We rent cleaning machines to hotels and offices by the month, and customers keep asking for one that does the carpets, halls and lobbies by itself at night. I want a floor robot that sweeps, vacuums and dry-mops in one pass, about 2,000 a year. It's a mid-priced machine. Cost matters, but a unit that sits in our workshop costs us more than one that was a bit dearer to build. Ours get hard use: door frames, luggage trolleys, a different cleaner every week.

It has to get through an 850 mm doorway, be no more than 850 mm long and 950 mm high, weigh under 90 kg empty and turn round in a 1.4 m corridor. I want a cleaned path of at least 650 mm, right up to the skirting, at 0.8 m/s or better. It should carry 5 kg of dirt, with room for 10 litres of dust, and its exhaust must be filtered to H13. It must climb 1 in 12 ramps and stop short of stairs. Power is 24 V, 1,100 W at most, and I want 45 minutes with everything flat out. It charges itself on the docks we already own: two sprung pads, 10 mm across, 52 mm apart, 240 mm above the floor, up to 20 A. It parks within 10 mm sideways.

Hotel staff must be able to empty it and change brushes, filter and mop without tools. If it dies, one person has to be able to push it away, up a ramp if need be. A red stop button within easy reach must cut the drives. When a corner gets smashed, we want to replace that corner and not half the body.

**Design reasoning**

**What the brief asks of the machine**

Loaded, it weighs up to 85 kg. A 1 in 12 ramp with 2% rolling resistance takes 85 × 9.81 × (0.083 + 0.02) = 86 N. Brush and mop drag add about 30 N. A dead unit can't raise its brush and mop, so pushing it up the ramp takes the same 116 N, and I size the handle for 120 N.

**1. Where the wheels go, with a full-width roller**

Two driven wheels turn it on the spot. With the axle at the middle of the body, the tyres would stand beside the roller. The brackets leave 374 mm between them, and belt and bearings need 65 of that, so the roller would shrink to about 300 mm. I put the axle 160 mm behind the roller's axis and keep a 440 mm roller.

The price is a wider turn. The brush tips sweep a circle of 2 × (459 + 135) = 1,190 mm, still inside 1.4 m.

An unsprung swivel caster stands in front. The rear one is sprung over 20 mm, with 3.55 N/mm × 15 mm = 53 N of preload, so a bump of up to 20 mm under it doesn't lift the drive wheels.

**2. Drive that can be pushed when dead**

- Each wheel is a 160 mm hub motor, rated 7.5 N m. Ramp and drag need 116 N × 0.08 m / 2 = 4.6 N m.
- A worm gear would hold on a ramp without a brake, but nobody could push it. Direct drive with a holding brake can be freed by a knob at the tail.
- The wheel hangs 35.5 mm outside its 5 mm steel bracket. With half the weight on one wheel, 417 N × 35.5 mm over 241 mm³ at the axle hole gives 61 MPa. S235 yields at 235. Shocks, side load and fatigue at the hole come on top and have to be worked out.

**3. Brushes that follow the floor**

Two 270 mm side brushes sweep 2 × (233 + 135) = 736 mm and reach 66 mm past the widest hard part. They feed the roller, which throws litter forward into a tray.

A roller fixed to the chassis, with bristles set 4 mm into the floor, would miss any hollow deeper than that. A head pressed down by a 300 N actuator could take over a third of the machine's weight off its wheels. So the head hangs on four parallel 80 mm links and lies on the floor by its own weight. The actuator only lifts it, by a pin in upright slots. Two gauge wheels set the bristle depth and adjust by 4 mm for wear. The mop hangs the same way.

- The head weighs an estimated 8 kg, so lifting takes about 80 N of the 300 N available.
- The roller runs at 1,000 rpm through a 3:1 belt. With all the head's weight on the bristles and a friction of 0.3, it needs 78 × 0.3 × 0.045 = 1.1 N m of its 1.8.
- If the lower edge meets a step at peak drive, 375 N acts 140 mm below the upper links, which stand 44 mm above the lower ones. One lower link can see 375 × 140 / 44 = 1.2 kN, or 30 MPa in the 40 mm² beside its eye; a blow at speed adds to that, still to be tested.

**4. Air path**

A short upright hose leads from above the tray to a 12 litre bag. Air leaves through the bag, an H13 filter and then the fan. Putting the fan before the bag would run dirt through the impeller. The bag stands on a grid, so it can't seal the filter.

At 18 kPa with a blocked hose, the tank cover carries 0.089 m² × 18,000 = 1.6 kN. It is therefore ribbed, and the ribs' ends prop the tank walls; the stress in both isn't worked out yet.

**5. Stairs and knocks**

Braking at rated torque gives 188 N / 85 kg = 2.2 m/s². From 0.9 m/s that takes 0.18 m, or 0.22 m with 0.04 s of reaction. The front drop sensors look 260 mm ahead of the caster's contact point. That leaves 40 mm, too little for a slippery floor, so near mapped stairs the controller holds the robot to 0.5 m/s, which stops it in 0.08 m. Unmapped stairs on a slippery floor stay open: there the sensors must look further ahead.

Lidar, cameras and sonars slow the robot before contact. Bumper and corner pods stand on ten rubber mounts and give 4 mm onto a pressure strip. At 0.2 m/s the energy is 1.7 J, or about 425 N on average over 4 mm, and twice that at the end if the force climbs evenly. The nose is split in three so that a corner can be replaced alone. A rear skirt in one piece would cover both rear corners, so it is split in the middle, which costs a second mould. Each half hangs on a stud and a thumb screw.

**6. Frame and skin at 2,000 a year**

- **Frame:** folded S235, laser cut, with inside radii of one thickness. A moulded load-bearing body would need very large tools and would put every knock into the structure. The 4 mm deck takes M4 threads directly; clinch nuts take larger ones, and a weld nut the door's pin.
- **Covers:** injection-moulded ABS, mostly 3 mm thick with about 1° of draft. Thermoforming has cheaper tools but can't form the bosses, feet and ledges in one piece. Bumper, pods and lid are tougher PC-ABS; the light covers are PC.
- **Turned pieces:** drive shaft and handle cores in C45, bearing housing in aluminium, roller plug and caster bush in acetal.
- **Bought:** motors, actuators, fan, battery, casters, sensors, computer, drivers, hoses and fasteners.

**7. Power and wiring**

At full work on a ramp I count fan 560 W, roller 140, side brushes 60, wheels 150 and electronics 65: about 975 W. For 45 minutes at 1,100 W with 80% of its capacity left, the pack needs 825 / 0.8 / 24 = 43 Ah; 40 Ah would last 42 minutes. I take a 24 V, 50 Ah pack, which holds 1,200 Wh. In 8.2 litres and 11.5 kg that is 147 Wh per litre and 104 Wh/kg, which LiFePO4 packs reach.

It feeds a 60 A breaker, then a contactor for all drives. The stop button opens the contactor through a two-channel relay, and the computer stays on. Long looms run outside the uprights, and most leads that pass the deck do so in grommets. The lid's two leads are tied on both sides of the hinge, with a hanging loop between.

**Order of assembly**

1. Bolt wheel brackets and front caster to the deck.
2. Hang the head and the mop carrier; fit wheels, lifts and rear caster.
3. Fit strip, bumper and pods, then side brush drives and skirt.
4. Fit drivers, switchgear and hose; set on the tower with fan and electronics.
5. Add the sensor face, side covers, shell, rim, handle, tank and lid.
6. Slide in the battery from behind; fit dock contacts and rear cover.
7. Fit roller, tray, door, mop, both halves of the rear skirt and brushes.

**Service**

- By hand: bag and filter under the lid; tray and roller through the side door; mop behind the two halves of the rear skirt, with one thumb screw each; side brushes pull off their magnets.
- In the workshop: the battery comes out at the back, once the rear cover and dock contacts are off.

**Check against the brief**

| Target | Verdict |
|---|---|
| 850 mm doorway, 850 long, 950 high | Met: 740 × 770 × 843 mm over brushes and handle |
| Under 90 kg | Met: 80 kg |
| Turn in 1.4 m | Met: 1.19 m |
| 650 mm path, up to the skirting | Met for sweeping: 736 mm; missed for vacuuming carpet, where only the 440 mm roller works, and for mopping: the cloth is 444 mm wide, so lanes must overlap; edge pick-up to be tested |
| 0.8 m/s | Met: 0.9 m/s, but 0.5 m/s near mapped stairs |
| 5 kg, 10 litres | Met: the bag has room for 0.063 m² × 179 mm = 11 litres, plus the tray; the sums above carry the 5 kg |
| H13 exhaust | Filter is H13; leakage past its seal to be tested |
| 1 in 12 ramp | Torque met; grip to be tested |
| Stairs | To be tested: on a level floor, 180 mm in hand near mapped stairs and 40 mm elsewhere, if the tyres grip |
| 24 V, 1,100 W | Met at steady work: 975 W; missed at peak drive: 825 + 375 × 0.9 = 1,163 W before losses, so the controller must cap torque or slow the fan |
| 45 minutes | Met: 1,200 / 1,100 = 65 minutes with a new pack, and 52 once it is down to 80% of its capacity |
| Existing docks | Met: 34 mm wide contacts at 52 mm centres; a pad 10 mm off needs 10 + 5 = 15 of their 17 mm each side. They span 224 to 254 mm in height, and the charge port takes 20 A |
| No tools for daily care | Met |
| Pushed by one person | Not shown on force: about 120 N on a ramp, with brush and mop down, to be checked against ISO 11228-2; missed on safety: it rolls back if let go |
| Stop button | Met: cuts all drives, from 834 mm above the floor |
| Replace one corner | Met: a pod in front, but the brush drive must come off first; half the skirt at the rear |
| Hard use, little workshop time | Not shown: trolley blows and the life of belt, links and brushes need trials |
| Mid price | Not costed: parts, moulds and labour to be priced |

**It can still hit someone or roll away**

These two changes aren't in the model that follows yet, and both hold up its release.

- A blind hit at 0.9 m/s carries 34 J, far beyond what 4 mm of give absorbs. Expect a broken bumper or pod, or a hurt guest. A safety-rated scanner must replace the lidar and stop the robot short of people; its room in the 37 mm gap above the bumper, its range and its price have to be worked out.
- With its brakes freed, it rolls down a ramp if let go: 69 N of slope against 47 N of drag. The knob must become a sprung handle lever that brakes on release; its place on the handle and the run of its cables through shell and deck have to be worked out.

For the buyer: do 440 mm vacuuming lanes suffice on carpet, as a 650 mm roller needs a wider body? Do 444 mm mopping lanes suffice, or may a 650 mm cloth stand 325 − 295 = 30 mm out from the rear skirt on each side? The skirt's lower edge, now 34 mm up, would then have to rise, since the lifted mop plate reaches 11 + 25 = 36 mm.

**Weak spot still open**

- A 50 N push on a side cover moves its upper rear corner by an estimated 15 mm. The tank shelf's arms back the covers at 450 mm, about 130 mm below that corner; it needs a stay of its own, then a test.

design.py (build123d, millimetres) builds the pieces and their assembly, and ends with product, the parts list, where each made piece names the folder of its shop programs. Its other words: bodies: what moves as one, the first standing still; joins: how the copies of a body hold; joints: a tree, each at 0 in the pose drawn; stops: copies that meet at the end of a range; loops: pins that close a linkage; couples: gears, screws, belts and cables; followers: pushed along until they touch; rolls: how it runs on the floor; springs: their two ends; cables: drawn only; order: each copy with the way it comes from, and how far; show: about six seconds of the product at work; along: threaded on before the wire is fixed; yearly: how many are made in a year; spec: the ratings, loads, sizes and flows of such a product; drives: what moves each axis; tools: tool points with their payload. Part 1 of 5:

FILE: design.py
"""Autonomous dry floor cleaner: sweeps, vacuums and mops. It drives toward -Y; +X is its left flank."""
from functools import cache
from math import atan2, copysign, cos, degrees, dist, pi, radians, sin, sqrt, tan

from build123d import *


# ---------------------------------------------------------------- skin
WALL = 3.0  # all covers
SEAM = 0.8  # gap between neighbouring covers
DRAFT, PIN_DRAFT, SHUT_DRAFT = 1.0, 0.6, 4.0  # walls; core pins; edges along which a mould's halves shut on each other
CORNER_R, ROOT_R = WALL / 2, WALL / 4  # inside corners between walls; the roots of bosses and ribs
GATE_D = 10  # room round the vestige of a sprue
WAIST_Y = 25  # the widest line of every level
FRONT_FULLNESS, REAR_FULLNESS = 2.5, 2.9
# Levels: z, half width, front y, rear y.
FULL = ((190, 296, -318, 368), (450, 271, -290, 346), (700, 236, -262, 318))  # dark covers and the shell's band
SLIM = ((190, 283, -312, 354), (450, 258, -281, 335), (750, 211, -239, 303))  # white shell
SKIRT_Z0, SKIRT_Z1, SHELL_Z0 = 38, 191, 228
GAP_Y = -177  # back of the lidar gap
REAR_SEAM_Y = 190
# The shell's lower edge along the flank: y, z. It leans 3 degrees at least, for the mould's shut-off.
SWEEP = ((-185, 110), (GAP_Y, SHELL_Z0), (-173, 287), (-167.5, 335), (-158, 382), (-139, 426), (-108, 462), (-66, 490),
         (0, 517), (70, 540), (135, 558), (250, 583), (420, 608))
BAND, BLEND_LOW, BLEND_HIGH = 18, 34, 58  # raised band along that edge, and its run-out
STRIP_W, STRIP_Z0, LAP, TAPE = 14, 232, 12, 0.4
# Height of the shell's top edge and of the lid's seat along the robot: y, z.
RIM_LINE = ((-250, 655), (0, 745), (290, 805))
SEAT_LINE = ((-200, 691), (0, 757), (250, 805))
RIM_H, RIM_W, RIM_T, FLANGE_W = 10, 11, 3.8, 16
RING_FROM, RING_TO, RING_FEED = -76, 50, 38  # ends of the light ring and its lead, as angles of the outline
RING_SCREW_ANGLES, RING_TAB_T = (-50, 35), 3.2  # its tabs under the lid
LAMP_W, LAMP_INSET = 6, 2.5  # the LED tape in each flank's strip

BUMPER_HALF, BUMPER_Y, BUMPER_CHAMFER = 291, -335, 12
BUMPER_SEAM_X0, BUMPER_SEAM_X1 = 171, 177  # at the bottom and at the top
BUMPER_PLAY = 4  # room behind bumper and pods, into which they give
POD_X, POD_Y, POD_R, POD_BLEND = 233, -261, 53, 26
HEEL_X, HEEL_Y, HEEL_R0, HEEL_R1, TAIL_Y = 212, 232, 83, 72, 365  # lobes at the rear corners; flat tail

PANEL_LEAN = 7
PANEL = Plane((0, -307, SHELL_Z0), x_dir=(1, 0, 0), z_dir=(0, -cos(radians(PANEL_LEAN)), sin(radians(PANEL_LEAN))))
PANEL_W0, PANEL_W1, PANEL_H, PANEL_R = 294, 176, 411, 22
SLOT_V, SLOT_L, SLOT_W, SLOT_DEPTH = 112, 172, 39, 26
SONAR_V, SONAR_XS, SONAR_D = 167, (-73, -47.5, 47.5, 73), 19
FLANK_SONARS = ((-133, 269), (-109, 269))  # y, z
SCOOP_V0, SCOOP_V1, SCOOP_W0, SCOOP_W1, SCOOP_DEPTH, SLIT_W = 236, 395, 164, 112, 21, 7

LID_SLOPE = 7
LID = Plane((0, WAIST_Y, 790), x_dir=(1, 0, 0), z_dir=(0, -sin(radians(LID_SLOPE)), cos(radians(LID_SLOPE))))
LID_HALF, LID_LONG, LID_FULLNESS, GLASS_T, PANE_T = 159, 216, 3.2, 2, 1.5
GRIP_W0, GRIP_W1, GRIP_TOP, GRIP_BACK, GRIP_R = 150, 134, -26, -188, 22
SCREEN_W, SCREEN_L, SCREEN_V, STOP_V = 217, 136, 14, 143
LID_GATE, GATE_DEPTH = (0, -80), 1  # the gate lies in a dimple under the glass
MODULE_W, MODULE_L = 230, 150  # the screen with its border, which lies under the glass
HOOD_W, HOOD_Y0, HOOD_Y1, HOOD_Z = 132, -219, -168, 706

HANDLE_D, HANDLE_WALL, HANDLE_X, HANDLE_LEAN = 25, 2.5, 200, 34
HANDLE_FOOT, HANDLE_BOLTS, HANDLE_SEAT, HANDLE_LOCKS = (116, 497), (14, 52), 62, (76, 98)  # y, z of the cores' ends; from there: their screws, the tube, its screws
CORE_D, CORE_L = 19.7, 110
HANDLE_LEG, HANDLE_R0, HANDLE_TURN = 257, 125, 70
WINDOW_AT, WINDOW_ANGLE, WINDOW_L, WINDOW_W = (220.5, 652), 57, 66, 30.5
HANDLE_CLAMP = 38  # a straight between the bends for the bender's clamp
HANDLE = Plane((0, *HANDLE_FOOT), x_dir=(1, 0, 0), z_dir=(0, -cos(radians(HANDLE_LEAN)), sin(radians(HANDLE_LEAN))))

# ---------------------------------------------------------------- chassis
DECK_T, DECK_Z, NOSE_Z, STEP_Y, STEP_HALF = 4, 195, 165, -172, 240  # top faces; the step between them
DECK_UNDER, NOSE_UNDER = DECK_Z - DECK_T, NOSE_Z - DECK_T
AXLE_Y, WHEEL_R, WHEEL_X, WHEEL_W = 135, 80, 200, 50
BRACKET_X, BRACKET_T = 187, 5  # inner face of the wheel brackets
WHEEL_SCREW_X, WHEEL_SCREW_DY, FOOT_SCREW_DY, DOWEL_X, DOWEL_DY = 210, 38, 12, 216, 25
POST_X, POST_W, POST_T, POST_YS, CUP_X, CUP_DEPTH = HANDLE_X - HANDLE_D / 2, 50, 4, (-85, AXLE_Y), 167, 16
BRACE_T, SENSOR_T, CONTACT_T, GASKET_T = 3, 2.5, 2, 3
SHELF_Z, SHELF_T, TRAY_Z, TRAY_T, TAB_DROP, TAB_DY = 450, 4, 382, 2, 20, 9
BACK_TAB_W, HATCH_HALF, HATCH_YS = 36, 146, (62, 160)  # the shelf's tongue; its hatch over the electronics
SHELF_HALF, SHELF_YS, STAY_GAP, STAY_R = 158, (-150, 195), 0.5, 3  # the shelf; its stays end this far short of the covers, and take a push on the flanks
# Each stay: its edges along y, and how deep the cover's inner face lies. The first backs the side cover's ledge, the last both covers at their seam
STAYS = (((-136, -122), 2 * WALL + 2 * TAPE), ((-10, 10), WALL), ((REAR_SEAM_Y - 14, REAR_SEAM_Y + 14), WALL))
CEILING_Z, CEILING_T, LIDAR_Y, LIDAR_HOLES = 232, 2, -212, 48
CEILING_SCREWS = [(x, -155) for x in (-120, 0, 120)]
SENSOR_W, SENSOR_FOOT = -30, ((80, -256), (-80, -256))  # the sensor bracket's face, behind the panel
PANEL_BOSSES, FLOOR_CAMERA_V, CAMERA_EARS = ((100, 45), (90, 235), (73, 368)), 402, 42
GUSSET_X, GUSSET_VS, GUSSET_YS = 45, (265, 355), (-188, -156)  # the gussets' screws, in the sensor bracket and in the tank shelf
FRONT_CASTER_Y, FRONT_CASTER_R, FRONT_CASTER_H, CASTER_HOLES = -250, 40, 105, (54, 44)
FENDER_Z, FENDER_T, FENDER_HALF, FENDER_Y = FRONT_CASTER_H + DECK_T, 6, 128, -295
STRIP_T, STRIP_H, STRIP_GAP, STRIP_END_Y, MOUNT_D, MOUNT_H, INSERT_L = 8, 16, 0.3, -232, 15, 15, 6  # the bump strip; the rubber mounts of bumper and pods
REAR_CASTER_Y, REAR_CASTER_R, REAR_CROWN_Z, CASTER_BUSH_Z, CASTER_TRAVEL, CASTER_PCD = 240, 25, 72, 127, 20, 42
SPRING_D, SPRING_WIRE, SPRING_COILS, SPRING_FREE, BUSH_BORE, BUSH_POCKET, BUSH_FLANGE_T = 18, 2, 11, 70, 12.2, 19, 6
BUMPER_BOSSES, POD_BOSSES = ((135, -278), (135, -203)), ((252, -282), (215, -282), (225, -203))
# Stopping from 0.9 m/s takes 220 mm at rated torque: the front drop sensors look at the floor 260 mm ahead of the caster, outside the tyres' tracks.
FRONT_DROP, DROP_TILT, DROP_YAW, REAR_DROP, DROP_EARS, DROP_FOOT_Y = (142, -250), 42, 30, (234, 238), 14, 13
SKIRT_FLANGE, SKIRT_SCREW_ANGLES = 26, (-27, 0, 14)
SIDE_LUG_X, SIDE_LUG_YS, REAR_LUG_Y, REAR_LUG_XS, LUG_T, LUG_DRAFT = 232, (-105, 45, 165), 305, (-130, -75, 75, 130), 2.4, 1.2
BACK_SCREW_Z, KEY_AT, REAR_CAMERA_AT, REAR_SONAR_AT = 430, (-50, 370), (0, 535), (110, 300)
SKIRT_STUD, STUD_SLOT = (262, 205), 6.2
TAIL_SCREW_X, TAIL_SCREW_Z, TAIL_FOOT = 42, 150, (40, 346)
RELEASE_X, RELEASE_Y, RELEASE_Z, RELEASE_EARS, RELEASE_KNOB_Y = 95, 325, 170, 22, 359  # the brakes' hand release
DOOR_HINGE, DOOR_RIBS, DOOR_OPEN, BUCKLE_Y, BUCKLE_Z, BUCKLE_X = (-255.5, -159), (185, 152.4), 90, 163, 124, -291.7
DOOR_PIN_L = 40  # its head stays above the raised tray
RIB_DEPTH, RIB_X, RIB_DRAFT = 17, -235, 0.6  # the door's ribs are 2 thick at RIB_X
ARM_T, ARM_R, ARM_PIN_ANGLE, ARM_SCREW_ANGLES = 4, 30, 102, (200, 184)  # the door's steel arm, with a slot round the hinge
CABLE_HOLES, CABLE_HOLE_D = ((160, 42), (205, -130)), 26

# ---------------------------------------------------------------- cleaning gear
BRUSH_R, TUFTS, HUB_Z0, HUB_Z1, BRUSH_BOX_Z, BRUSH_HOLES = 135, 96, 36, 62, 74, 40
BRUSH_DIP = 8  # free, the tufts reach this far below the floor: their pressure, and their allowance for wear
BRUSH_BRACKET_T = 4
ROLLER_Y, ROLLER_D, ROLLER_L = -25, 90, 440
ROLLER_Z = ROLLER_D / 2
HEAD_Y0, HEAD_Y1, HEAD_Z, HEAD_T, CHEEK_T, CHEEK_L, CHEEK_R = -167, 28, 118, 2, 3, 240, -226
HEAD_LOW, TAB_L = 14, 20  # the head's lowest steel; the tabs that locate its parts for welding
GUIDE_Z, GUIDE_Y, GUIDE_ANGLE, GUIDE_SCREWS = 41, -80, 63, ((-122, 28), (-98, 28))
BELT_PITCH, BELT_W, BELT_X, TEETH_BIG, TEETH_SMALL, BELT_SPAN, BELT_ANGLE = 3, 9, 248, 54, 18, 105.1, 83  # GT 321-3M
MOTOR_Y, MOTOR_Z = ROLLER_Y + BELT_SPAN * cos(radians(BELT_ANGLE)), ROLLER_Z + BELT_SPAN * sin(radians(BELT_ANGLE))
MOTOR_HOLES, HOUSING_PCD, BEARING_X, DOG_FLAT = 47.14, 45, 225, 10  # NEMA 23 face
DOG_L, FLAT_Y, FLAT_L, HOUSING_L = 11.5, 5, 10, 16  # the drive shaft's flats, its housing
GUARD_T, GUARD_X, GUARD_YS, GUARD_SCREWS = 1.5, 273, (-63.5, 19), ((-73, 62), (-73, 108))
COVER_BOLT, COVER_PINS = (ROLLER_Y, 108), ((-62, 102), (14, 102))
TRAY_MAGNET_H, TRAY_MAGNET_DROP = 4.5, 20
LIFT, LINK_L, LINK_T, LINK_ZS, LINK_DY = 25, 80, 4, (122, 166), 15
# At work the rods stand at -LIFT_DOWN, and head and mop lie on the floor by their own weight, free to rise by FLOAT from there
LIFT_DOWN, FLOAT, LIFT_PIN_H, LIFT_EAR_X, EYE_PLAY = 10, 28, 37, 9.3, 2.5
HEAD_DIP, GAUGE_Y, GAUGE_R, GAUGE_W, GAUGE_SET = 4, 58, 25, 16, 4  # how far the gauge wheels let the bristles into the floor; their setting for wear
GAUGE_Z = GAUGE_R + HEAD_DIP
LINK_REACH = sqrt(LINK_L**2 - (LIFT / 2) ** 2)
HEAD_LIFT, MOP_LIFT, ACTUATOR_L, ACTUATOR_HOLES, ACTUATOR_TAIL = (40, -20), (0, 310), 99, 54, (-20, 8)
MOP_Z, MOP_T, CLOTH_T, MOP_MAGNETS, MOP_PIN, PULL_W, PULL_Y = 15, 3, 8, ((150, 255), (95, 310)), (120, 270), 70, 351

# ---------------------------------------------------------------- air path
RISER, SPIGOT_PCD, SPIGOT_H, NOZZLE_D = (40, -105), 66, 40, 40
NOZZLE_L, NOZZLE_WALL, WIPER_T, SILENCER_R, SILENCER_T, SILENCER_H, SILENCER_ARC = 85, 1.5, 10, 70, 10, 105, 358
FAN, FAN_PCD, FAN_BOX_PCD, FAN_BOX_H = (-70, -20), 124, 170, 135
OUTLET, OUTLET_L, FAN_LEADS = (0, 22), 24, (8, -28)  # in the fan box's floor
EXHAUST_X, EXHAUST_Z, EXHAUST_D, EXHAUST_BEND, COLLAR_Y, PIPE_CLIP_Y = -218, 240, 53, 45, 235, 205
TANK_Y, TANK_W, TANK_L, TANK_R, TANK_Z0, TANK_Z1, TANK_WALL = 25, 280, 326, 55, SHELF_Z + 2, 714, 4.2
FAN_BOX_Z = SHELF_Z - SHELF_T - FAN_BOX_H
TANK_FLOOR = TANK_Z0 + TANK_WALL
SEAL_W, SEAL_GAP, SEAL_T, PLUG_DEPTH, COVER_RIB_PITCH = 6, 4.2, 6, 22, 45  # foam rings, squeezed across by 30%
TANK_SCREWS, TANK_MIDDLE_FOOT = ((95, -95), (-30, -112), (-70, -62), (-70, 22), (60, 20), (60, 170), (-60, 170)), (20, 40)
FILTER_AT, FILTER_W, FILTER_L, FILTER_H, FILTER_Z, PORT_Z, HOLDER_Y = (-60, -20), 110, 130, 34, TANK_FLOOR + 10, 625, -76
GRID_Z, GRID_T, BAG_HALF, BAG_YS, BAG_LOBE_X = 507, 3, 126, (-124, 174), -32
TANK_RIB_DEPTH, TANK_RIB_PITCH = 6, 45
COVER_Z, CATCH_X, WELL_Z = TANK_Z1, 116, 721
LID_HINGE_X, LID_HINGE_Y, LID_HINGE_Z, HINGE_PAD_Z, LEAF_V, LID_OPEN = 48, 265, 809, 803, 196, 97
LID_PLATE_T, LEAF_T, HINGE_POST_Y, HINGE_POST_HALF = 5, 4, 245, 71
LEAF_W = -GLASS_T - WALL - LID_PLATE_T  # the face that the leaves are screwed to
HOOD_CAMERA = (-199, 687)  # y, and z of its ears

# ---------------------------------------------------------------- electrics
BATTERY_Y, BATTERY, BATTERY_RAIL_X, BATTERY_EAR_T, BATTERY_EAR_YS = 142, (300, 160, 170), 45, 3, (52, 262)
BOARD_AT, BOARD_W, BOARD_L, BOARD_T, BOARD_R, BOARD_RISE = (74, 117), 160, 108, 1.6, 3, 8
PLUG_ROW = 45  # the board's sockets stand in two rows, this far from its middle; each with its x
FRONT_PLUGS = {"right sonars": -64, "right drop": -52, "right rear drop": -40, "right brush": -29.5, "drive bus": -19, "head lift": -4.5, "front sonars": 10, "bump": 20.5,
               "left brush": 30, "left rear drop": 40.5, "left drop": 52.5, "left sonars": 64.5}
REAR_PLUGS = {"computer": -63, "supply": -51, "safety": -37.5, "right lamps": -25, "fan": -14, "battery": -2, "rear sonars": 10, "mop lift": 24.5, "brake": 38, "bridges": 51, "left lamps": 64}
PLUGS = {name: (x, y) for row, y in ((FRONT_PLUGS, -PLUG_ROW), (REAR_PLUGS, PLUG_ROW)) for name, x in row.items()}
SOCKET_PITCH = 14
CONTACT_X, CONTACT_Z, CHARGE_Y = 26, 256, 346
# Bought boxes, screwed down by two ears: x, y, z; length, width, height; turn. None stands in the battery's way out.
UNITS = {"Wheel driver": (-85, -85, DECK_Z, 130, 97, 31, 0), "Roller driver": (125, -104, DECK_Z, 56, 70, 30, 0), "Contactor": (55, 22, DECK_Z, 90, 36, 60, 0),
         "Breaker": (180, 240, DECK_Z, 90, 36, 70, -90), "Safety relay": (-172, 240, DECK_Z, 80, 22, 70, 90),
         "Computer": (-74, 186, TRAY_Z, 126, 110, 36, 180), "Converter": (-80, 92, TRAY_Z, 100, 52, 28, 180), "Router": (75, 205, TRAY_Z, 90, 60, 30, 180)}
DATA_UNITS = ("Computer", "Router")  # their sockets face the rear, where USB and Ethernet plugs have room
SCREEN_LEAD_D, STOP_LEAD_D, LID_LEAD_X = 5, 4, 24  # the lid's leads pass between its hinges: the screen's on the left, the stop button's on the right
TIE_W, TIE_T, TIE_EYE_D, TIE_EYE_T, TIE_REACH = 3.6, 1, 9, 2.5, 13  # screw-mount cable ties: strap, eye, and from the screw to the lead
POST_TIE_X, POST_TIE_Z, LID_TIE_V = 55, 730, 181  # each lead is tied to the hinge post and to a lid plate
LOOP_W, LOOP_Y, LOOP_Z, LOOP_V = 42, 230, 650, 206  # the service loop hangs between the ties, behind the tank, and turns into the lid at LOOP_V
LOOP_FEED_Z, LOOP_TURN = 580, 28  # where a lead starts to rise beside the post; the room for its turns above the post's tie and under the lid


# ================================================================ shapes that several pieces are cut from
UP = (Align.CENTER, Align.CENTER, Align.MIN)
CUT = Mode.SUBTRACT


def both(*spots):
    """The spots and their mirror images across the middle."""
    return [(side * x, *rest) for x, *rest in spots for side in (1, -1)]


def grid(x, y, dx, dy):
    """The four corners of a hole pattern about x, y."""
    return [(x + i * dx / 2, y + j * dy / 2) for i in (1, -1) for j in (1, -1)]


def about(centre, spots):
    return [(centre[0] + x, centre[1] + y) for x, y in spots]


def circle_of(count, diameter, start=0.0):
    return [(diameter / 2 * cos(a), diameter / 2 * sin(a)) for a in (radians(start + 360 * k / count) for k in range(count))]


def parabola(rows, at):
    """The values at `at` on the parabola through three rows."""
    a, b, c = (row[0] for row in rows)
    shares = ((at - b) * (at - c) / (a - b) / (a - c), (at - a) * (at - c) / (b - a) / (b - c), (at - a) * (at - b) / (c - a) / (c - b))
    return [sum(s * v for s, v in zip(shares, column)) for column in list(zip(*rows))[1:]]


def rim_z(y):
    return parabola(RIM_LINE, y)[0]


def oval(half, front, rear, angle, fullness=None, waist=WAIST_Y):
    """A point of a full oval; angle 0 is the left flank, -90 the front."""
    c, s = cos(radians(angle)), sin(radians(angle))
    n = fullness or (FRONT_FULLNESS if s < 0 else REAR_FULLNESS)
    r = (abs(c) ** n + abs(s) ** n) ** (-1 / n)
    return half * r * c, waist + (waist - front if s < 0 else rear - waist) * r * s


def full_point(angle, z):
    return Vector(*oval(*parabola(FULL, z), angle), z)


def slim_point(angle, z):
    return Vector(*oval(*parabola(SLIM, z), angle), z)


@cache
def sweep_line(shift=0.0, count=60):
    """Points along the shell's lower edge, shifted up and forward into the shell."""
    line = Edge.make_spline([Vector(*p) for p in SWEEP])
    return [tuple(line @ (k / count) + Vector(0, 0, 1).cross(line % (k / count)) * shift)[:2] for k in range(count + 1)]


@cache
def shell_point(angle, z):
    """The white shell: slim, flaring out to the full body along its lower edge."""
    full, slim, line = full_point(angle, z), slim_point(angle, z), sweep_line()
    k = min(range(len(line) - 1), key=lambda k: dist(line[k], (full.Y, z)) + dist(line[k + 1], (full.Y, z)))
    (y0, z0), (y1, z1) = line[k], line[k + 1]
    above = ((y1 - y0) * (z - z0) - (z1 - z0) * (full.Y - y0)) / dist(line[k], line[k + 1])
    share = min(max((above - BAND) / (BLEND_LOW + (BLEND_HIGH - BLEND_LOW) * k / len(line)), 0), 1)
    return full + (slim - full) * (share * share * (3 - 2 * share))


def normal_of(point, angle, z):
    return (point(angle + 0.5, z) - point(angle - 0.5, z)).cross(point(angle, z + 3) - point(angle, z - 3)).normalized()


def inset_point(point, angle, z, inset):
    """The point of a skin that lies `inset` under it, at the same height."""
    if not inset:
        return point(angle, z)
    n = normal_of(point, angle, z)
    return point(angle, z) - Vector(n.X, n.Y) * (inset / (n.X**2 + n.Y**2))


def arc_edge(place, first, last, count):
    """A smooth edge through place(angle)."""
    step = (last - first) / count
    ways = [(place(a + step / 20) - place(a - step / 20)) * 10 for a in (first, last)]
    return Edge.make_spline([place(first + step * k) for k in range(count + 1)], ways, parameters=list(range(count + 1)), scale=False)


def ring_wire(place, count=12):
    """A smooth closed outline through place(angle), in four quarters."""
    return Wire([arc_edge(place, a, a + 90, count) for a in (-90, 0, 90, 180)])


def skin(point, inset, heights, count=12):
    return Solid.make_loft([ring_wire(lambda a: inset_point(point, a, z, inset), count) for z in heights])


@cache
def full_body(inset=0.0):
    return skin(full_point, inset, (150, 405, 660))


@cache
def shell_body(inset=0.0):
    """The left half of the white skin."""
    outlines = []
    for z in range(208, 840, 22):
        front, rear = (arc_edge(lambda a: inset_point(shell_point, a, z, inset), a, a + 90, count) for a, count in ((-90, 24), (0, 12)))
        outlines.append(Wire([front, rear, Edge.make_line(rear @ 1, front @ 0)]))
    return Solid.make_loft(outlines)


def panel_body(inset=0.0):
    """The front of the white skin, in the panel's frame."""
    outlines = []
    for z in (190, 435, 680):
        face = arc_edge(lambda a: PANEL.to_local_coords(inset_point(slim_point, a, z, inset)), -135, -45, 12)
        corners = [face @ 1, *(PANEL.to_local_coords(Vector(x, -130, z)) for x in (230, -230)), face @ 0]
        outlines.append(Wire([face, *(Edge.make_line(a, b) for a, b in zip(corners, corners[1:]))]))
    return Solid.make_loft(outlines)


def block(x0, x1, y0, y1, z0, z1):
    return Solid.make_box(x1 - x0, y1 - y0, z1 - z0, Plane((x0, y0, z0)))


def across(curve, corners):
    """A solid right across the robot: a smooth curve of (y, z), closed through corners."""
    points = [Vector(-450, y, z) for y, z in (curve[-1], *corners, curve[0])]
    edges = [Edge.make_spline([Vector(-450, y, z) for y, z in curve]), *(Edge.make_line(a, b) for a, b in zip(points, points[1:]))]
    return Solid.extrude(Face(Wire(edges)), (900, 0, 0))


@cache
def under_sweep(shift=0.0):
    """All that lies behind and below the shell's lower edge."""
    line = sweep_line(shift, 24)
    return across(line, [(460, line[-1][1]), (460, 60), (line[0][0], 60)])


@cache
def under(line, rise=0.0):
    """All that lies below the rim's or the lid seat's line."""
    return across([(y, parabola(line, y)[0] + rise) for y in range(-420, 421, 140)], [(420, 100), (-420, 100)])


def rounded_face(corners, radius, plane=Plane.XY):
    face = Face(Wire.make_polygon([Vector(*p) for p in corners]))
    return plane * (face.fillet_2d(radius, face.vertices()) if radius else face)


def tapered(x, y, width, length, radius, z0, z1, draft=DRAFT):
    """A rounded box of these sizes at z0, which narrows toward z1; a negative draft widens it."""
    less = abs(z1 - z0) * tan(radians(draft))
    faces = [rounded_face([(x + i * (width / 2 - d), y + j * (length / 2 - d), z) for i, j in ((1, 1), (-1, 1), (-1, -1), (1, -1))], radius - d) for z, d in ((z0, 0), (z1, less))]
    return Solid.make_loft([f.outer_wire() for f in faces], True)


def peg(x, y, diameter, z0, z1, draft=DRAFT):
    """A round boss or core pin of this diameter at z0, which narrows toward z1."""
    length, at = abs(z1 - z0), Plane((x, y, z0), z_dir=(0, 0, z1 - z0))
    return Solid.make_cone(diameter / 2, diameter / 2 - length * tan(radians(draft)), length, at) if draft else Solid.make_cylinder(diameter / 2, length, at)


def eased(solid, radius, end=0):
    """The solid with the edges of its lowest face rounded; with end = -1, those of its highest."""
    return solid.fillet(radius, solid.faces().sort_by(Axis.Z)[end].edges())


def trapezoid(w0, w1, v0, v1, radius, plane):
    return rounded_face([(w0 / 2, v0), (w1 / 2, v1), (-w1 / 2, v1), (-w0 / 2, v0)], radius, plane).outer_wire()


def panel_prism(grow=0.0):
    """The front panel's outline, square to its face."""
    spread = (PANEL_W0 - PANEL_W1) / PANEL_H
    outline = trapezoid(PANEL_W0 + 60 * spread + 2 * grow, PANEL_W1 + 2 * grow, -60, PANEL_H + grow, PANEL_R + grow, PANEL.offset(-70))
    return Solid.extrude(Face(outline), PANEL.z_dir * 170)


def plan(half, front, rear, inset, z, lobe=None, blend=0.0):
    """The skirt's outline at one height: the oval, with a round lobe (x, y, radius) blended in on each side."""
    def place(angle, inward=inset):
        return inset_point(lambda a, h: Vector(*oval(half, front, rear, a), h), angle, z, inward)

    if not lobe:
        return ring_wire(place)
    centre, radius = Vector(lobe[0], lobe[1], z), lobe[2]
    middle, ends, arcs = degrees(atan2((centre.Y - WAIST_Y) / abs((front if centre.Y < 0 else rear) - WAIST_Y), centre.X / half)), [], []
    for way in (-1, 1):
        near, far = middle, middle + way * 35
        for _ in range(40):  # where the blend touches both oval and lobe
            angle = (near + far) / 2
            near, far = (angle, far) if (place(angle, -blend) - centre).length < radius + blend else (near, angle)
        hub = place(angle, -blend)
        a, b = place(angle), centre + (hub - centre).normalized() * (radius - inset)
        ends.append(angle)
        arcs.append((a, hub + ((a + b) / 2 - hub).normalized() * (blend + inset), b))
    crown = centre + (centre - Vector(0, WAIST_Y, z)).normalized() * (radius - inset)
    left = [arcs[0], (arcs[0][2], crown, arcs[1][2]), arcs[1][::-1]]
    right = [[Vector(-p.X, p.Y, z) for p in arc[::-1]] for arc in left[::-1]]
    runs = [arc_edge(place, a, b, 22) for a, b in ((-180 - ends[0], ends[0]), (ends[1], 180 - ends[1]))]
    return Wire([runs[0], *(Edge.make_three_point_arc(*arc) for arc in left), runs[1], *(Edge.make_three_point_arc(*arc) for arc in right)])


def skirt_flare(z):
    return (SKIRT_Z1 - z) * tan(radians(DRAFT))


@cache
def nose_body(inset=0.0):
    """Bumper and pods as one solid."""
    knee, drop = SKIRT_Z1 - BUMPER_CHAMFER - 0.4 * inset, SKIRT_Z0 - 20 * bool(inset)
    levels = ((drop, inset - skirt_flare(drop)), (knee, inset), (SKIRT_Z1 - inset, BUMPER_CHAMFER + 0.4 * inset))
    return Solid.make_loft([plan(BUMPER_HALF, BUMPER_Y, FULL[0][3], d, z, (POD_X, POD_Y, POD_R), POD_BLEND) for z, d in levels], True)


def nose_plate(inset, z0, z1):
    """What lies `inset` behind the inner faces of bumper and pods."""
    return Solid.extrude(Face(plan(BUMPER_HALF, BUMPER_Y, FULL[0][3], WALL + inset, z0, (POD_X, POD_Y, POD_R), POD_BLEND)), (0, 0, z1 - z0))


@cache
def skirt_body(inset=0.0, top=SKIRT_Z1):
    drop = SKIRT_Z0 - 20 * bool(inset)
    return Solid.make_loft([plan(*FULL[0][1:], inset - skirt_flare(z), z) for z in (drop, top)], True)


def wedge(plane, w0, w1, z0, z1):
    """All on the near side of a seam that leans: at w0 where z is z0, at w1 where z is z1."""
    slope = (w1 - w0) / (z1 - z0)
    corners = [(w0 - slope * (z0 + 100), -100), (w1 + slope * 150, z1 + 150), (-600, z1 + 150), (-600, -100)]
    return Solid.extrude(rounded_face(corners, 0, plane.offset(-600)), plane.z_dir * 1200)


def at_x(x):
    return Plane.YZ.offset(x)


def at_y(y):
    return Plane.XZ.offset(-y)


def at_z(z):
    return Plane.XY.offset(z)


def rim_point(angle, inset=0.0):
    """A point of the shell's top edge."""
    z = RIM_LINE[1][1]
    for _ in range(8):
        z = rim_z(slim_point(angle, z).Y)
    return inset_point(slim_point, angle, z, inset)


@cache
def rim_prism(inset):
    """The plan of the shell's top edge, as an upright prism."""
    return Solid.extrude(Face(ring_wire(lambda a: Vector(*tuple(rim_point(a, inset))[:2], 600))), (0, 0, 260))


def cups():
    """Where shell and rim are screwed to the left uprights: x, y and the upright's top."""
    return [(CUP_X, y, round(rim_z(y)) - CUP_DEPTH) for y in POST_YS]


def lid_point(angle, w, inset=0.0):
    """A point of the lid's flank, in the lid's own frame: w is 0 at the face of the glass."""
    grow = min(-w - GLASS_T, 8) * 0.9 + max(-w - GLASS_T - 8, 0) * tan(radians(10)) - inset
    return Vector(*oval(LID_HALF + grow, -LID_LONG - grow, LID_LONG + grow, angle, LID_FULLNESS, 0), w)


@cache
def lid_body(inset=0.0):
    top, knee = -GLASS_T, -GLASS_T - 8
    levels = ((top - inset, 1.35 * inset), (knee - 0.45 * inset, 1.02 * inset), (-100 - inset, 1.02 * inset))
    return Solid.make_loft([ring_wire(lambda a: lid_point(a, w, d)) for w, d in levels], True)


def grip_pocket(grow=0.0):
    """The lid's grip recess, in the lid's frame. Its walls lean 3 degrees, for the mould's shut-off."""
    outlines = [trapezoid(GRIP_W0 + 2 * (grow + d), GRIP_W1 + 2 * (grow + d), -125, GRIP_TOP + grow + d, GRIP_R + grow + d, at_y(v))
                for v, d in ((GRIP_BACK + grow, -2), (-260 - grow, 2))]
    return Solid.make_loft(outlines, True)


def lid_seat(angle, inset):
    """A point at the height of the lid's lower edge, `inset` inside it."""
    w = -30
    for _ in range(6):
        spot = LID.from_local_coords(lid_point(angle, w, inset))
        w += parabola(SEAT_LINE, spot.Y)[0] - spot.Z
    return spot


def ring_screws():
    """The tops of the left light ring's tabs."""
    return [(spot.X, spot.Y, rim_z(spot.Y) + RIM_T + RING_TAB_T) for spot in (lid_seat(angle, 9.5) for angle in RING_SCREW_ANGLES)]


def ring_loft(section, first=RING_FROM, last=RING_TO):
    """A loft along the light ring. section(span, outer, inner) gives (distance from the rim, height) pairs."""
    outlines = []
    for k in range(15):
        angle = first + (last - first) * k / 14
        inner, outer = lid_seat(angle, 5), rim_point(angle, RIM_W + 0.8)
        way = Vector(inner.X - outer.X, inner.Y - outer.Y)
        corners = section(way.length, rim_z(outer.Y) + RIM_H - 2, inner.Z - 1.2)
        outlines.append(Wire.make_polygon([Vector(outer.X, outer.Y, z) + way.normalized() * s for s, z in corners]))
    return Solid.make_loft(outlines)


def hood_face(inset=0.0):
    """The camera hood's front, which leans back."""
    return Plane((0, HOOD_Y0, 670), x_dir=(1, 0, 0), z_dir=(0, -cos(radians(8)), sin(radians(8)))).offset(-inset)


def hood_body(inset=0.0):
    back = Plane((0, HOOD_Y1 - inset, 670), x_dir=(1, 0, 0), z_dir=(0, -cos(radians(3)), -sin(radians(3))))
    return Solid.make_loft([trapezoid(HOOD_W + 8 - 2 * d, HOOD_W - 8 - 2 * d, -45 - inset, HOOD_Z - 670 - d, 22 - d, plane)
                            for plane, d in ((hood_face(inset), inset + 4), (hood_face(7 + inset / 2), inset), (back, inset))], True)


def scoop(grow=0.0):
    """The recess under the floor camera, in the panel's frame: its floor runs out at the bottom."""
    slope = atan2(SCOOP_DEPTH, SCOOP_V1 - SCOOP_DEPTH - SCOOP_V0 - 20)
    floor = Plane((0, SCOOP_V1 - SCOOP_DEPTH, -SCOOP_DEPTH), x_dir=(1, 0, 0), z_dir=(0, sin(slope), cos(slope))).offset(-grow)
    low = SCOOP_V0 - SCOOP_V1 - 40
    return Solid.make_loft([trapezoid(SCOOP_W0 + 2 * grow, SCOOP_W1 - 22 + 2 * grow, low, 0.41 * grow, 9 + grow, floor),
                            trapezoid(SCOOP_W0 + 26 + 2 * grow, SCOOP_W1 + 8 + 2 * grow, SCOOP_V1 + low - 24, SCOOP_V1 + 14 + 1.41 * grow, 26 + grow, at_z(14))], True)


SCOOP_ROOF = Plane((0, SCOOP_V1 - SCOOP_DEPTH / 2, -SCOOP_DEPTH / 2), x_dir=(1, 0, 0), z_dir=(0, -1, 1))  # in the panel's frame


def obround(length, width, plane, x=0.0, y=0.0):
    reach, r = (length - width) / 2, width / 2
    return plane * Wire([Edge.make_line((x - reach, y - r), (x + reach, y - r)), Edge.make_three_point_arc((x + reach, y - r), (x + reach + r, y), (x + reach, y + r)),
                         Edge.make_line((x + reach, y + r), (x - reach, y + r)), Edge.make_three_point_arc((x - reach, y + r), (x - reach - r, y), (x - reach, y - r))])


def front_slot(grow=0.0):
    """The long pocket in the panel, in the panel's frame."""
    return Solid.make_loft([obround(SLOT_L + 2 * d, SLOT_W + 2 * d, at_z(w), 0, SLOT_V) for w, d in ((-SLOT_DEPTH - grow, grow - 5), (10, grow + 2))], True)


def on_skin(point, z, axis, value, first, last):
    """The plane that touches a skin at height z, where x (axis 0) or y (axis 1) has that value."""
    for _ in range(30):
        angle = (first + last) / 2
        first, last = (angle, last) if tuple(point(angle, z))[axis] < value else (first, angle)
    n = normal_of(point, angle, z)
    return Plane(point(angle, z), x_dir=(-n.Y, n.X, 0), z_dir=n)


def front_sonars():
    return [on_skin(slim_point, PANEL.from_local_coords((0, SONAR_V, 0)).Z, 0, x, -130, -50) for x in SONAR_XS]


def flank_sonars(side=1):
    return [on_skin(full_point, z, 1, y, *((-60, 0) if side > 0 else (-120, -180))) for y, z in FLANK_SONARS]


def flank_lamp(side=1):
    """The inner face of the side cover's ledge, where the leads reach the LED tape."""
    y, z = sweep_line(-STRIP_W / 2 - 1)[36]
    return on_skin(full_point, z, 1, y, *((-60, 60) if side > 0 else (-120, -240))).offset(-2 * WALL - 2 * TAPE)


def lamp_band(width, short):
    """Along the middle of the left light strip, and `short` of its ends."""
    middle = -STRIP_W / 2 - 1
    return (block(0, 400, -400, REAR_SEAM_Y - short, STRIP_Z0 + short, 640) & under_sweep(middle + width / 2)) - under_sweep(middle - width / 2)


def handle_window(grow=0.0):
    """The oval hole in the shell through which the handle's left leg passes, drafted along X."""
    outlines = [(at_x(x).location * Pos(*WINDOW_AT) * Rot(0, 0, WINDOW_ANGLE)) * Wire([Edge.make_ellipse(WINDOW_L / 2 + d, WINDOW_W / 2 + d)])
                for x in (HANDLE_X - 30, HANDLE_X + 120) for d in [grow + (x - HANDLE_X) * tan(radians(DRAFT))]]
    return Solid.make_loft(outlines, True)


def handle_bolts():
    return [tuple(HANDLE.from_local_coords((0, v, 0)))[1:] for v in HANDLE_BOLTS]


def skirt_screws():
    return [tuple(inset_point(full_point, a, SKIRT_Z1, SKIRT_FLANGE - 8))[:2] for a in SKIRT_SCREW_ANGLES]


def foot(plane, screw):
    """A dark cover's foot in section: flat on the deck, and thicker toward the wall by its draft."""
    rise = tan(radians(LUG_DRAFT))
    return plate(plane.offset(-200), [(screw - 8, DECK_Z), (screw + 90, DECK_Z), (screw + 90, DECK_Z + LUG_T + 90 * rise), (screw - 8, DECK_Z + LUG_T - 8 * rise)], 400)


def back_face(inset=0.0):
    """The rear cover, where one screw holds it to the tank shelf."""
    return Plane(full_point(90, BACK_SCREW_Z), x_dir=(1, 0, 0), z_dir=normal_of(full_point, 90, BACK_SCREW_Z)).offset(-inset)


def rear_face(x, z):
    """The rear cover, where a switch or sensor sits."""
    return on_skin(full_point, z, 0, x, 130, 50)


def rear_sonars():
    return [rear_face(*spot) for spot in both(REAR_SONAR_AT)]


def collar():
    """The mouth of the rear cover's exhaust collar; it lies along the mould's pull."""
    return Plane((EXHAUST_X, COLLAR_Y, EXHAUST_Z), x_dir=(1, 0, 0), z_dir=(0, cos(radians(LUG_DRAFT / 2)), sin(radians(LUG_DRAFT / 2))))


def stud_slot(x, y, z):
    """A slot that is open toward the front, and slides under a stud's head at x, y."""
    r = STUD_SLOT / 2
    return plate(at_z(z - 8), [(x - r, y + r + 0.5, r - 0.2), (x - r - 0.6, y - 20), (x + r + 0.6, y - 20), (x + r, y + r + 0.5, r - 0.2)], 16)


def ring_feed():
    """Where the ring lamp's lead passes the rim."""
    spot = rim_point(RING_FEED, RIM_W + 9.8)
    return spot.X, spot.Y, rim_z(spot.Y) + RIM_T


def left_half():
    return block(0, 400, -400, 400, 0, 900)


def tail_body(inset=0.0):
    """The rear skirt, with a heel at each corner."""
    knee, drop = SKIRT_Z1 - 16 - 0.4 * inset, SKIRT_Z0 - 4 - 20 * bool(inset)
    heel = [(drop, HEEL_R0 + (HEEL_R0 - HEEL_R1) * (SKIRT_Z0 - 4 - drop) / 141), (knee, HEEL_R1), (SKIRT_Z1 - inset, HEEL_R1 - 11)]
    body = Solid.make_loft([plan(*FULL[0][1:], inset - skirt_flare(z), z, (HEEL_X, HEEL_Y, r - skirt_flare(z)), 14) for z, r in heel], True)
    return body & wedge(at_x(0), TAIL_Y - inset + skirt_flare(0), TAIL_Y - inset, 0, SKIRT_Z1)


# ---------------------------------------------------------------- features
def holes(plane, spots, diameter, reach=6):
    """Round holes through what lies within reach of the plane."""
    with BuildSketch(plane) as sketch:
        with Locations(*spots):
            Circle(diameter / 2)
    extrude(sketch.sketch, reach, both=True, mode=CUT)


def drill(spots):
    """Holes that are drilled in a jig: the plane of the mouth, diameter, depth."""
    add([Solid.make_cylinder(diameter / 2, depth + 2, plane.offset(-depth)) for plane, diameter, depth in spots], mode=CUT)


def window(plane, x, y, width, length, radius, reach=6):
    add(Solid.extrude(rounded_face([(x + i * width / 2, y + j * length / 2) for i, j in ((1, 1), (-1, 1), (-1, -1), (1, -1))], radius, plane.offset(-reach)), plane.z_dir * 2 * reach), mode=CUT)


def slots(plane, spots, length, width, angle=0, reach=6):
    with BuildSketch(plane) as sketch:
        with Locations(*spots):
            SlotOverall(length, width, angle)
    extrude(sketch.sketch, reach, both=True, mode=CUT)


def plate(plane, corners, thickness):
    """A flat plate on the plane. A corner is (x, y), or (x, y, radius)."""
    face = rounded_face([c[:2] for c in corners], 0)
    for x, y, radius in (c for c in corners if len(c) > 2):
        face = face.fillet_2d(radius, [face.vertices().sort_by_distance((x, y, 0))[0]])
    return Solid.extrude(plane * face, plane.z_dir * thickness)


def mirrored(half):
    """An outline from its +X half."""
    return [*half, *((-c[0], *c[1:]) for c in reversed(half) if c[0])]


def folded(plane, line, thickness, width):
    """Sheet folded along a middle line, inside radius one thickness, reaching width/2 to each side of the plane."""
    points = [Vector(*p) for p in line]
    ways = [(b - a).normalized() for a, b in zip(points, points[1:])]
    sides = [Vector(-w.Y, w.X) for w in ways]
    mitres = [sides[0], *((a + b) / (1 + a.dot(b)) for a, b in zip(sides, sides[1:])), sides[-1]]
    turns = [0, *(copysign(1, a.cross(b).Z) for a, b in zip(ways, ways[1:])), 0]
    faces = [[(*tuple(p + m * (s * thickness / 2))[:2], *([thickness * (1 if t == s else 2)] if t else [])) for p, m, t in zip(points, mitres, turns)] for s in (1, -1)]
    return plate(plane.offset(-width / 2), faces[0] + faces[1][::-1], width)


def turned(profile):
    """A solid of revolution about Z from (radius, z) corners."""
    return Solid.revolve(rounded_face(profile, 0, Plane.XZ), 360, Axis.Z)


def inside_corners(part, longer=0):
    """The part's sharp inside corners that are longer than this."""
    solid, faces = part.solid(), {}
    for face in solid.faces():
        for edge in face.edges():
            faces.setdefault(edge, []).append((face.normal_at(edge @ 0.5), edge % 0.5) if edge.length > longer else None)
    return ShapeList(edge for edge, sides in faces.items() if len(sides) == 2 and sides[0] and sides[0][0].cross(sides[1][0]).dot(sides[0][1]) < -0.4)


def boss(x, y, z0, z1, screw):
    """A moulded boss from its tip at z0 to its root at z1, cored for a thread-forming screw."""
    add(peg(x, y, 2 * screw, z0, z1, -0.5))
    add(peg(x, y, 0.82 * screw, z0, z1 - copysign(2, z1 - z0), PIN_DRAFT), mode=CUT)


def mount_boss(x, y):
    """Under the top of bumper or pod, for the heat-set insert that takes a rubber mount."""
    add(peg(x, y, 9.5, NOSE_Z + MOUNT_H, SKIRT_Z1 - 1.5, -0.5))
    add(peg(x, y, 5, NOSE_Z + MOUNT_H, SKIRT_Z1 - WALL, 0), mode=CUT)

# ================================================================ covers
def make_shell():
    with BuildPart() as shell:
        lugs = [peg(x + 8, y, 52, 590, 870, 0) for x, y, z in cups()]
        outer = (shell_body() & under(RIM_LINE, -0.3)).cut(under_sweep(), block(-9, 400, -400, 400, 0, SHELL_Z0), panel_prism(SEAM / 2), handle_window())
        add(outer - (rim_prism(FLANGE_W).cut(*lugs) - under(RIM_LINE, -8)))
        add(shell_body(WALL) & under(RIM_LINE, -0.3 - WALL), mode=CUT)
        fillet(inside_corners(shell, 100), CORNER_R)
        add([eased(peg(x, y, 26, z, z + 40, -2), WALL) & under(RIM_LINE, -1.5) for x, y, z in cups()])  # screw cups
        add([turned([(0, -1), (3.3, -1), (3.3, WALL), (10, WALL), (11.3, 40), (0, 40)]).moved(Pos(*cup)) for cup in cups()], mode=CUT)
        fillet(inside_corners(shell, 50), ROOT_R)
        mirror(about=Plane.YZ)
    return shell.part


def make_front_panel():
    with BuildPart() as panel:
        add(panel_body() & PANEL.to_local_coords(panel_prism(-SEAM / 2) & block(-400, 400, -400, 0, SHELL_Z0, 700)))
        add(panel_body(WALL).cut(scoop(WALL), front_slot(WALL), *(peg(x, v, 8.4, SENSOR_W, 5, -0.5) for x, v in both(*PANEL_BOSSES))), mode=CUT)
        add([scoop(), front_slot()], mode=CUT)
        fillet(inside_corners(panel), CORNER_R)
        for x, v in both(*PANEL_BOSSES):
            add(peg(x, v, 3.5, SENSOR_W, 5, PIN_DRAFT) & panel_body(2.5), mode=CUT)
        add(Solid.extrude(Face(obround(54, SLIT_W, at_z(-SCOOP_DEPTH - 2), 0, SCOOP_ROOF.origin.Y + 2)), (0, 0, 25)), mode=CUT)
        holes(Plane.XY, [tuple(PANEL.to_local_coords(plane.offset(-WALL / 2).origin))[:2] for plane in front_sonars()], SONAR_D + 0.6, reach=15)
    return panel.part


def make_scoop_window():
    with BuildPart() as pane:
        with BuildSketch():
            SlotOverall(62, 14)
        extrude(amount=PANE_T)
    return pane.part


@cache
def side_cover_moulding():
    """A wall, with a sunk ledge for the light strip and the white shell."""
    ledge, step = WALL + 2 * TAPE, STRIP_Z0 - SEAM
    with BuildPart() as cover:
        add(full_body() & block(0, 400, GAP_Y + SEAM / 2, REAR_SEAM_Y - SEAM / 2, SKIRT_Z1 + SEAM, 640) & under_sweep(LAP))
        add(full_body(ledge + WALL), mode=CUT)
        add(full_body(WALL) - (block(0, 400, -400, 400, step - WALL, 650) - under_sweep(-STRIP_W - 2 - WALL)), mode=CUT)
        add(block(-5, 400, -400, 400, step, 645) - under_sweep(-STRIP_W - 2) - full_body(ledge), mode=CUT)
        fillet(inside_corners(cover, 10), ROOT_R)
        lugs = [plate(at_z(DECK_Z - 5), [(SIDE_LUG_X - 7, y - 9, 5), (320, y - 16), (320, y + 16), (SIDE_LUG_X - 7, y + 9, 5)], 15) for y in SIDE_LUG_YS]
        add((foot(Plane.XZ, SIDE_LUG_X) & block(0, 400, -146, REAR_SEAM_Y - 8, 0, 300) & full_body(1.5)) - full_body(14.0).cut(*lugs))
        fillet(inside_corners(cover, 100), ROOT_R)
    return cover.part


def side_cover_holes():
    return [*((plane, SONAR_D, 5) for plane in flank_sonars()), (flank_lamp().offset(WALL), 6, 5),
            *((Plane((SIDE_LUG_X, y, DECK_Z + LUG_T)), 4.5, 4) for y in SIDE_LUG_YS)]


@cache
def make_side_cover_left():
    with BuildPart() as cover:
        add(side_cover_moulding())
        drill(side_cover_holes())
    return cover.part


def make_side_cover_right():
    with BuildPart() as cover:
        add(make_side_cover_left().mirror(Plane.YZ))
    return cover.part


def rear_cover_moulding():
    with BuildPart() as cover:
        add((full_body() & block(-400, 400, REAR_SEAM_Y + SEAM / 2, 400, SKIRT_Z1 + SEAM, 640) & under_sweep(-SEAM)) - full_body(WALL))
        lugs = [plate(at_z(DECK_Z - 5), [(x - 9, REAR_LUG_Y - 7, 5), (x + 9, REAR_LUG_Y - 7, 5), (x + 16, 390), (x - 16, 390)], 15) for x in REAR_LUG_XS]
        add((foot(Plane.YZ, REAR_LUG_Y) & block(-185, 185, 0, 400, 0, 300) & full_body(1.5)) - full_body(9.0).cut(*lugs))
        add([stud_slot(x, REAR_LUG_Y, DECK_Z) for x in REAR_LUG_XS], mode=CUT)
        slots(at_y(340), [(x, z) for x in (-62, 62) for z in range(400, 500, 14)], 84, 5, reach=30)  # vents of the electronics
        add(peg(0, 0, EXHAUST_D + 5.6, 0, 110, -PIN_DRAFT).moved(collar().location) & full_body(1.5))
        fillet(inside_corners(cover, 100), ROOT_R)
        add(peg(0, 0, EXHAUST_D + 0.6, 0, 110, PIN_DRAFT).moved(collar().location) & full_body(WALL), mode=CUT)
        add([Solid.make_loft([obround(length + d, 6.5 + d, collar().offset(w), 0, 9.5 * k) for w, d in ((10, 1), (110, -1))], True)
             for k, length in enumerate((27, 45, 49, 45, 27), -2)], mode=CUT)  # exhaust
        window(at_y(360), 0, CONTACT_Z - 16, 94, 42, 4, reach=20)  # charging contacts
    return cover.part


def rear_cover_holes():
    return [(back_face(), 4.5, 5), *((rear_face(*spot), 22.5, 5) for spot in (KEY_AT, REAR_CAMERA_AT)), *((plane, SONAR_D, 5) for plane in rear_sonars())]


def make_rear_cover():
    with BuildPart() as cover:
        add(rear_cover_moulding())
        drill(rear_cover_holes())
    return cover.part


@cache
def make_flank_light_left():
    with BuildPart() as strip:
        add((full_body() & block(0, 400, -400, REAR_SEAM_Y, STRIP_Z0, 640) & under_sweep(-SEAM)) - under_sweep(-STRIP_W - 1.2))
        add(full_body(WALL + 2 * TAPE - 0.1), mode=CUT)
        add(lamp_band(LAMP_W + 1, 3) & full_body(LAMP_INSET - 0.3), mode=CUT)  # groove for the LED tape
    return strip.part


def make_flank_light_right():
    with BuildPart() as strip:
        add(make_flank_light_left().mirror(Plane.YZ))
    return strip.part


def bead(section):
    """A band along the left half of the shell's top edge, from a section of (inset, rise) pairs."""
    def outline(angle):
        edge, way = rim_point(angle), (rim_point(angle, 1) - rim_point(angle)).normalized()
        return Wire.make_polygon([Vector((p := edge + way * s).X, p.Y, rim_z(p.Y) + rise) for s, rise in section])

    return Solid.make_loft([outline(-90 + 10 * k) for k in range(19)])


def well(grow, z0, z1, draft=-DRAFT):
    return tapered(0, TANK_Y, TANK_W + 2 * grow, TANK_L + 2 * grow, TANK_R + grow, z0, z1, draft)


def make_rim():
    with BuildPart() as rim:
        # The web and all on it lie under the lid
        add((rim_prism(RIM_W - 1.4) & left_half() & under(RIM_LINE, RIM_T)) - under(RIM_LINE))
        add([well(5.5, WELL_Z, 830) & left_half() & under(RIM_LINE, WALL / 2),
             *(peg(x, y, 18.5, z + WALL, z + 40, -2) & under(RIM_LINE, WALL / 2) for x, y, z in cups()),
             tapered(LID_HINGE_X, LID_HINGE_Y, 50, 18, 4, HINGE_PAD_Z - WALL, HINGE_PAD_Z + 1, 0)])
        fillet(inside_corners(rim, 60).filter_by(lambda edge: edge.is_closed), ROOT_R)  # the cups' roots
        add([well(2, WELL_Z - 57, 830), tapered(LID_HINGE_X, LID_HINGE_Y, 46, 15, 3, HINGE_PAD_Z, HINGE_PAD_Z + 5, -DRAFT),
             *(turned([(0, 0), (3.3, 0), (3.3, 2 * WALL), (6.5, 2 * WALL), (7.7, 40), (0, 40)]).moved(Pos(*cup)) for cup in cups())], mode=CUT)
        holes(at_z(HINGE_PAD_Z), hinge_screws()[:2], 5)
        window(at_z(680), 0, HOOD_CAMERA[0] + 3, 100, 34, 5, reach=20)
        window(at_z(800), 0, 229.5, 2 * HINGE_POST_HALF + 8, 49, 5, reach=15)
        holes(at_z(ring_feed()[2]), [ring_feed()[:2]], 6)
        for x, y, z in ring_screws():
            add(peg(x, y, 6, z - 13, z - RING_TAB_T - RIM_T / 2, -0.5))
            add(peg(x, y, 2.5, z, z - 11, PIN_DRAFT), mode=CUT)
        add(bead([(-1, 0), (-0.8, RIM_H - 3.5), (3, RIM_H), (RIM_W - 0.5, RIM_H), (RIM_W, 1.5), (RIM_W - 2.8, 1.5), (RIM_W - 3.2, RIM_H - WALL),
                  (4.2, RIM_H - WALL), (2.6, RIM_H - 4.8), (2, 0)]))
        mirror(about=Plane.YZ)
    return rim.part


def hinge_screws():
    return [(side * LID_HINGE_X + dx, LID_HINGE_Y) for side in (1, -1) for dx in (-16, 16)]


def beside_hood():
    """What the light ring leaves free for the camera hood."""
    return wedge(at_y(0), HOOD_W / 2 + 1, HOOD_W / 2 + 1 + 40 * tan(radians(SHUT_DRAFT)), 660, 700)


@cache
def make_ring_light_left():
    with BuildPart() as ring:
        add(ring_loft(lambda span, a, b: [(-0.4, a - 20), (0, a), (span, b), (span + 0.8, b - 40), (span - 1.9, b - 40), (span - 2.7, b - 2.6),
                                          (2.6, a - 2), (2.2, a - 20)]))
        fillet(inside_corners(ring), ROOT_R)
        for x, y, z in ring_screws():  # screwed on, since the rim's screws lie under it
            add(peg(x, y, 11, z, z - 10, -DRAFT))
            add(peg(x, y, 3.4, z + 1, z - 10, PIN_DRAFT), mode=CUT)
        add(under(RIM_LINE, RIM_T + 0.1), mode=CUT)
        add(beside_hood(), mode=CUT)
    return ring.part


def make_ring_light_right():
    with BuildPart() as ring:
        add(make_ring_light_left().mirror(Plane.YZ))
    return ring.part


def hood_notch(grow=0.0):
    return Solid.extrude(Face(trapezoid(112 + 2 * grow, 96 + 2 * grow, -50, 26 + grow, 12 + grow, hood_face(8))), hood_face().z_dir * 40)


def make_camera_hood():
    with BuildPart() as hood:
        add(hood_body())
        add(hood_body(2.5), mode=CUT)
        add(hood_notch(), mode=CUT)
        add(under(RIM_LINE, RIM_T + 0.1), mode=CUT)
        fillet(inside_corners(hood), CORNER_R)
        for x in (CAMERA_EARS, -CAMERA_EARS):
            boss(x, HOOD_CAMERA[0], HOOD_CAMERA[1], HOOD_Z - 1.5, 2.9)
    return hood.part


def make_hood_window():
    with BuildPart() as pane:
        add(plate(Plane.XY, mirrored([(59, 3.5), (56, 30, 15)]), PANE_T))
    return pane.part


def leaf_screws():
    return [(x + dx, LEAF_V) for x in (LID_HINGE_X, -LID_HINGE_X) for dx in (-11, 11)]


def screen_bosses():
    return grid(0, SCREEN_V, MODULE_W + 17, MODULE_L - 54)


def lid_moulding():
    with BuildPart() as lid:
        add(lid_body())
        add(lid_body(WALL), mode=CUT)
        fillet(inside_corners(lid), CORNER_R)
        add(LID.to_local_coords(under(SEAT_LINE)), mode=CUT)
        add(grip_pocket(), mode=CUT)
        window(Plane.XY, 0, SCREEN_V, MODULE_W + 1, MODULE_L + 1, 2.5)
        holes(Plane.XY, [(0, STOP_V)], 22.3)  # IEC 60947 22 mm mounting hole
        for x, v in screen_bosses():
            boss(x, v, -15, -GLASS_T - 1.5, 2.9)
        fillet(inside_corners(lid, 10), ROOT_R)
        add(peg(*LID_GATE, GATE_D + 2 * WALL, -GLASS_T - WALL - GATE_DEPTH, -GLASS_T - WALL / 2, -70))
        add(peg(*LID_GATE, GATE_D, -GLASS_T - GATE_DEPTH, 0, -70), mode=CUT)
        add(hinge_notches(), mode=CUT)
    return lid.part


def lid_holes():
    """The sprue is drilled out."""
    return [(Plane((*LID_GATE, -GLASS_T)), 6, GATE_DEPTH + WALL + 1)]


def make_lid():
    with BuildPart() as lid:
        add(lid_moulding())
        drill(lid_holes())
    return lid.part


def hinge_notches(grow=0.0):
    return [tapered(x, LID_LONG + 12, 17 + 2 * grow, 36, 2, -7 + grow, -30, -SHUT_DRAFT) for x in (LID_HINGE_X, -LID_HINGE_X)]


def make_lid_plate():
    """Bonded under the lid: it takes the screws of a hinge and a cable tie, and spreads their load."""
    with BuildPart() as part:
        add(plate(at_z(-LID_PLATE_T / 2), [(30, 206, 3), (30, 172, 12), (80, 90, 8), (118, 90, 8), (118, 160, 15), (68, 206, 6)], LID_PLATE_T))
        holes(Plane.XY, [*leaf_screws()[:2], (LID_LEAD_X + TIE_REACH, LID_TIE_V)], 4)
    return part.part


def make_lid_grip():
    with BuildPart() as grip:
        add(grip_pocket(2.5) & lid_body(WALL + 0.1))
        add(grip_pocket(), mode=CUT)
        add(block(-100, 100, -300, 0, -200, -62), mode=CUT)
        fillet(inside_corners(grip), CORNER_R)
    return grip.part


def make_lid_glass():
    with BuildPart() as glass:
        extrude(Face(ring_wire(lambda a: lid_point(a, -GLASS_T, 0.5))), GLASS_T, dir=(0, 0, 1))
        window(Plane.XY, 0, SCREEN_V, SCREEN_W + 0.6, SCREEN_L + 0.6, 2.3)
        holes(Plane.XY, [(0, STOP_V)], 22.3)
    return glass.part


def handle_crown_radius():
    return HANDLE_R0 + (HANDLE_X - HANDLE_R0 - HANDLE_CLAMP * sin(radians(HANDLE_TURN))) / cos(radians(HANDLE_TURN))


def make_handle():
    with BuildPart() as handle:
        with BuildLine() as path:
            leg = Line((HANDLE_X, HANDLE_SEAT), (HANDLE_X, HANDLE_LEG))
            for radius, turn, straight in ((HANDLE_R0, HANDLE_TURN, HANDLE_CLAMP), (handle_crown_radius(), 180 - 2 * HANDLE_TURN, HANDLE_CLAMP), (HANDLE_R0, HANDLE_TURN, HANDLE_LEG - HANDLE_SEAT)):
                bend = JernArc(leg @ 1, leg % 1, radius, turn)
                leg = Line(bend @ 1, bend @ 1 + (bend % 1) * straight)
        with BuildSketch(at_y(HANDLE_SEAT)):
            with Locations((HANDLE_X, 0)):
                Circle(HANDLE_D / 2)
                Circle(HANDLE_D / 2 - HANDLE_WALL, mode=CUT)
        sweep(path=path.line)
        holes(at_z(-HANDLE_D / 2), both(*((HANDLE_X, v) for v in HANDLE_LOCKS)), 6.6)  # through the rear walls
    return handle.part


def handle_core_blank():
    r = CORE_D / 2
    return turned([(0, 0), (HANDLE_D / 2, 0), (HANDLE_D / 2, HANDLE_SEAT), (r, HANDLE_SEAT), (r, CORE_L - 2), (r - 2, CORE_L), (0, CORE_L)])


def make_handle_core():
    """Its foot is screwed to a rear upright; the tube slides over its spigot, down to the shoulder. Tapped M6 across."""
    with BuildPart() as core:
        add(handle_core_blank())
        holes(Plane.YZ, [(0, v) for v in HANDLE_BOLTS], 6, reach=HANDLE_D)
        holes(Plane.XZ, [(0, v) for v in HANDLE_LOCKS], 6, reach=HANDLE_D)
    return core.part


@cache
def nose_wall():
    return nose_body() - nose_body(WALL)
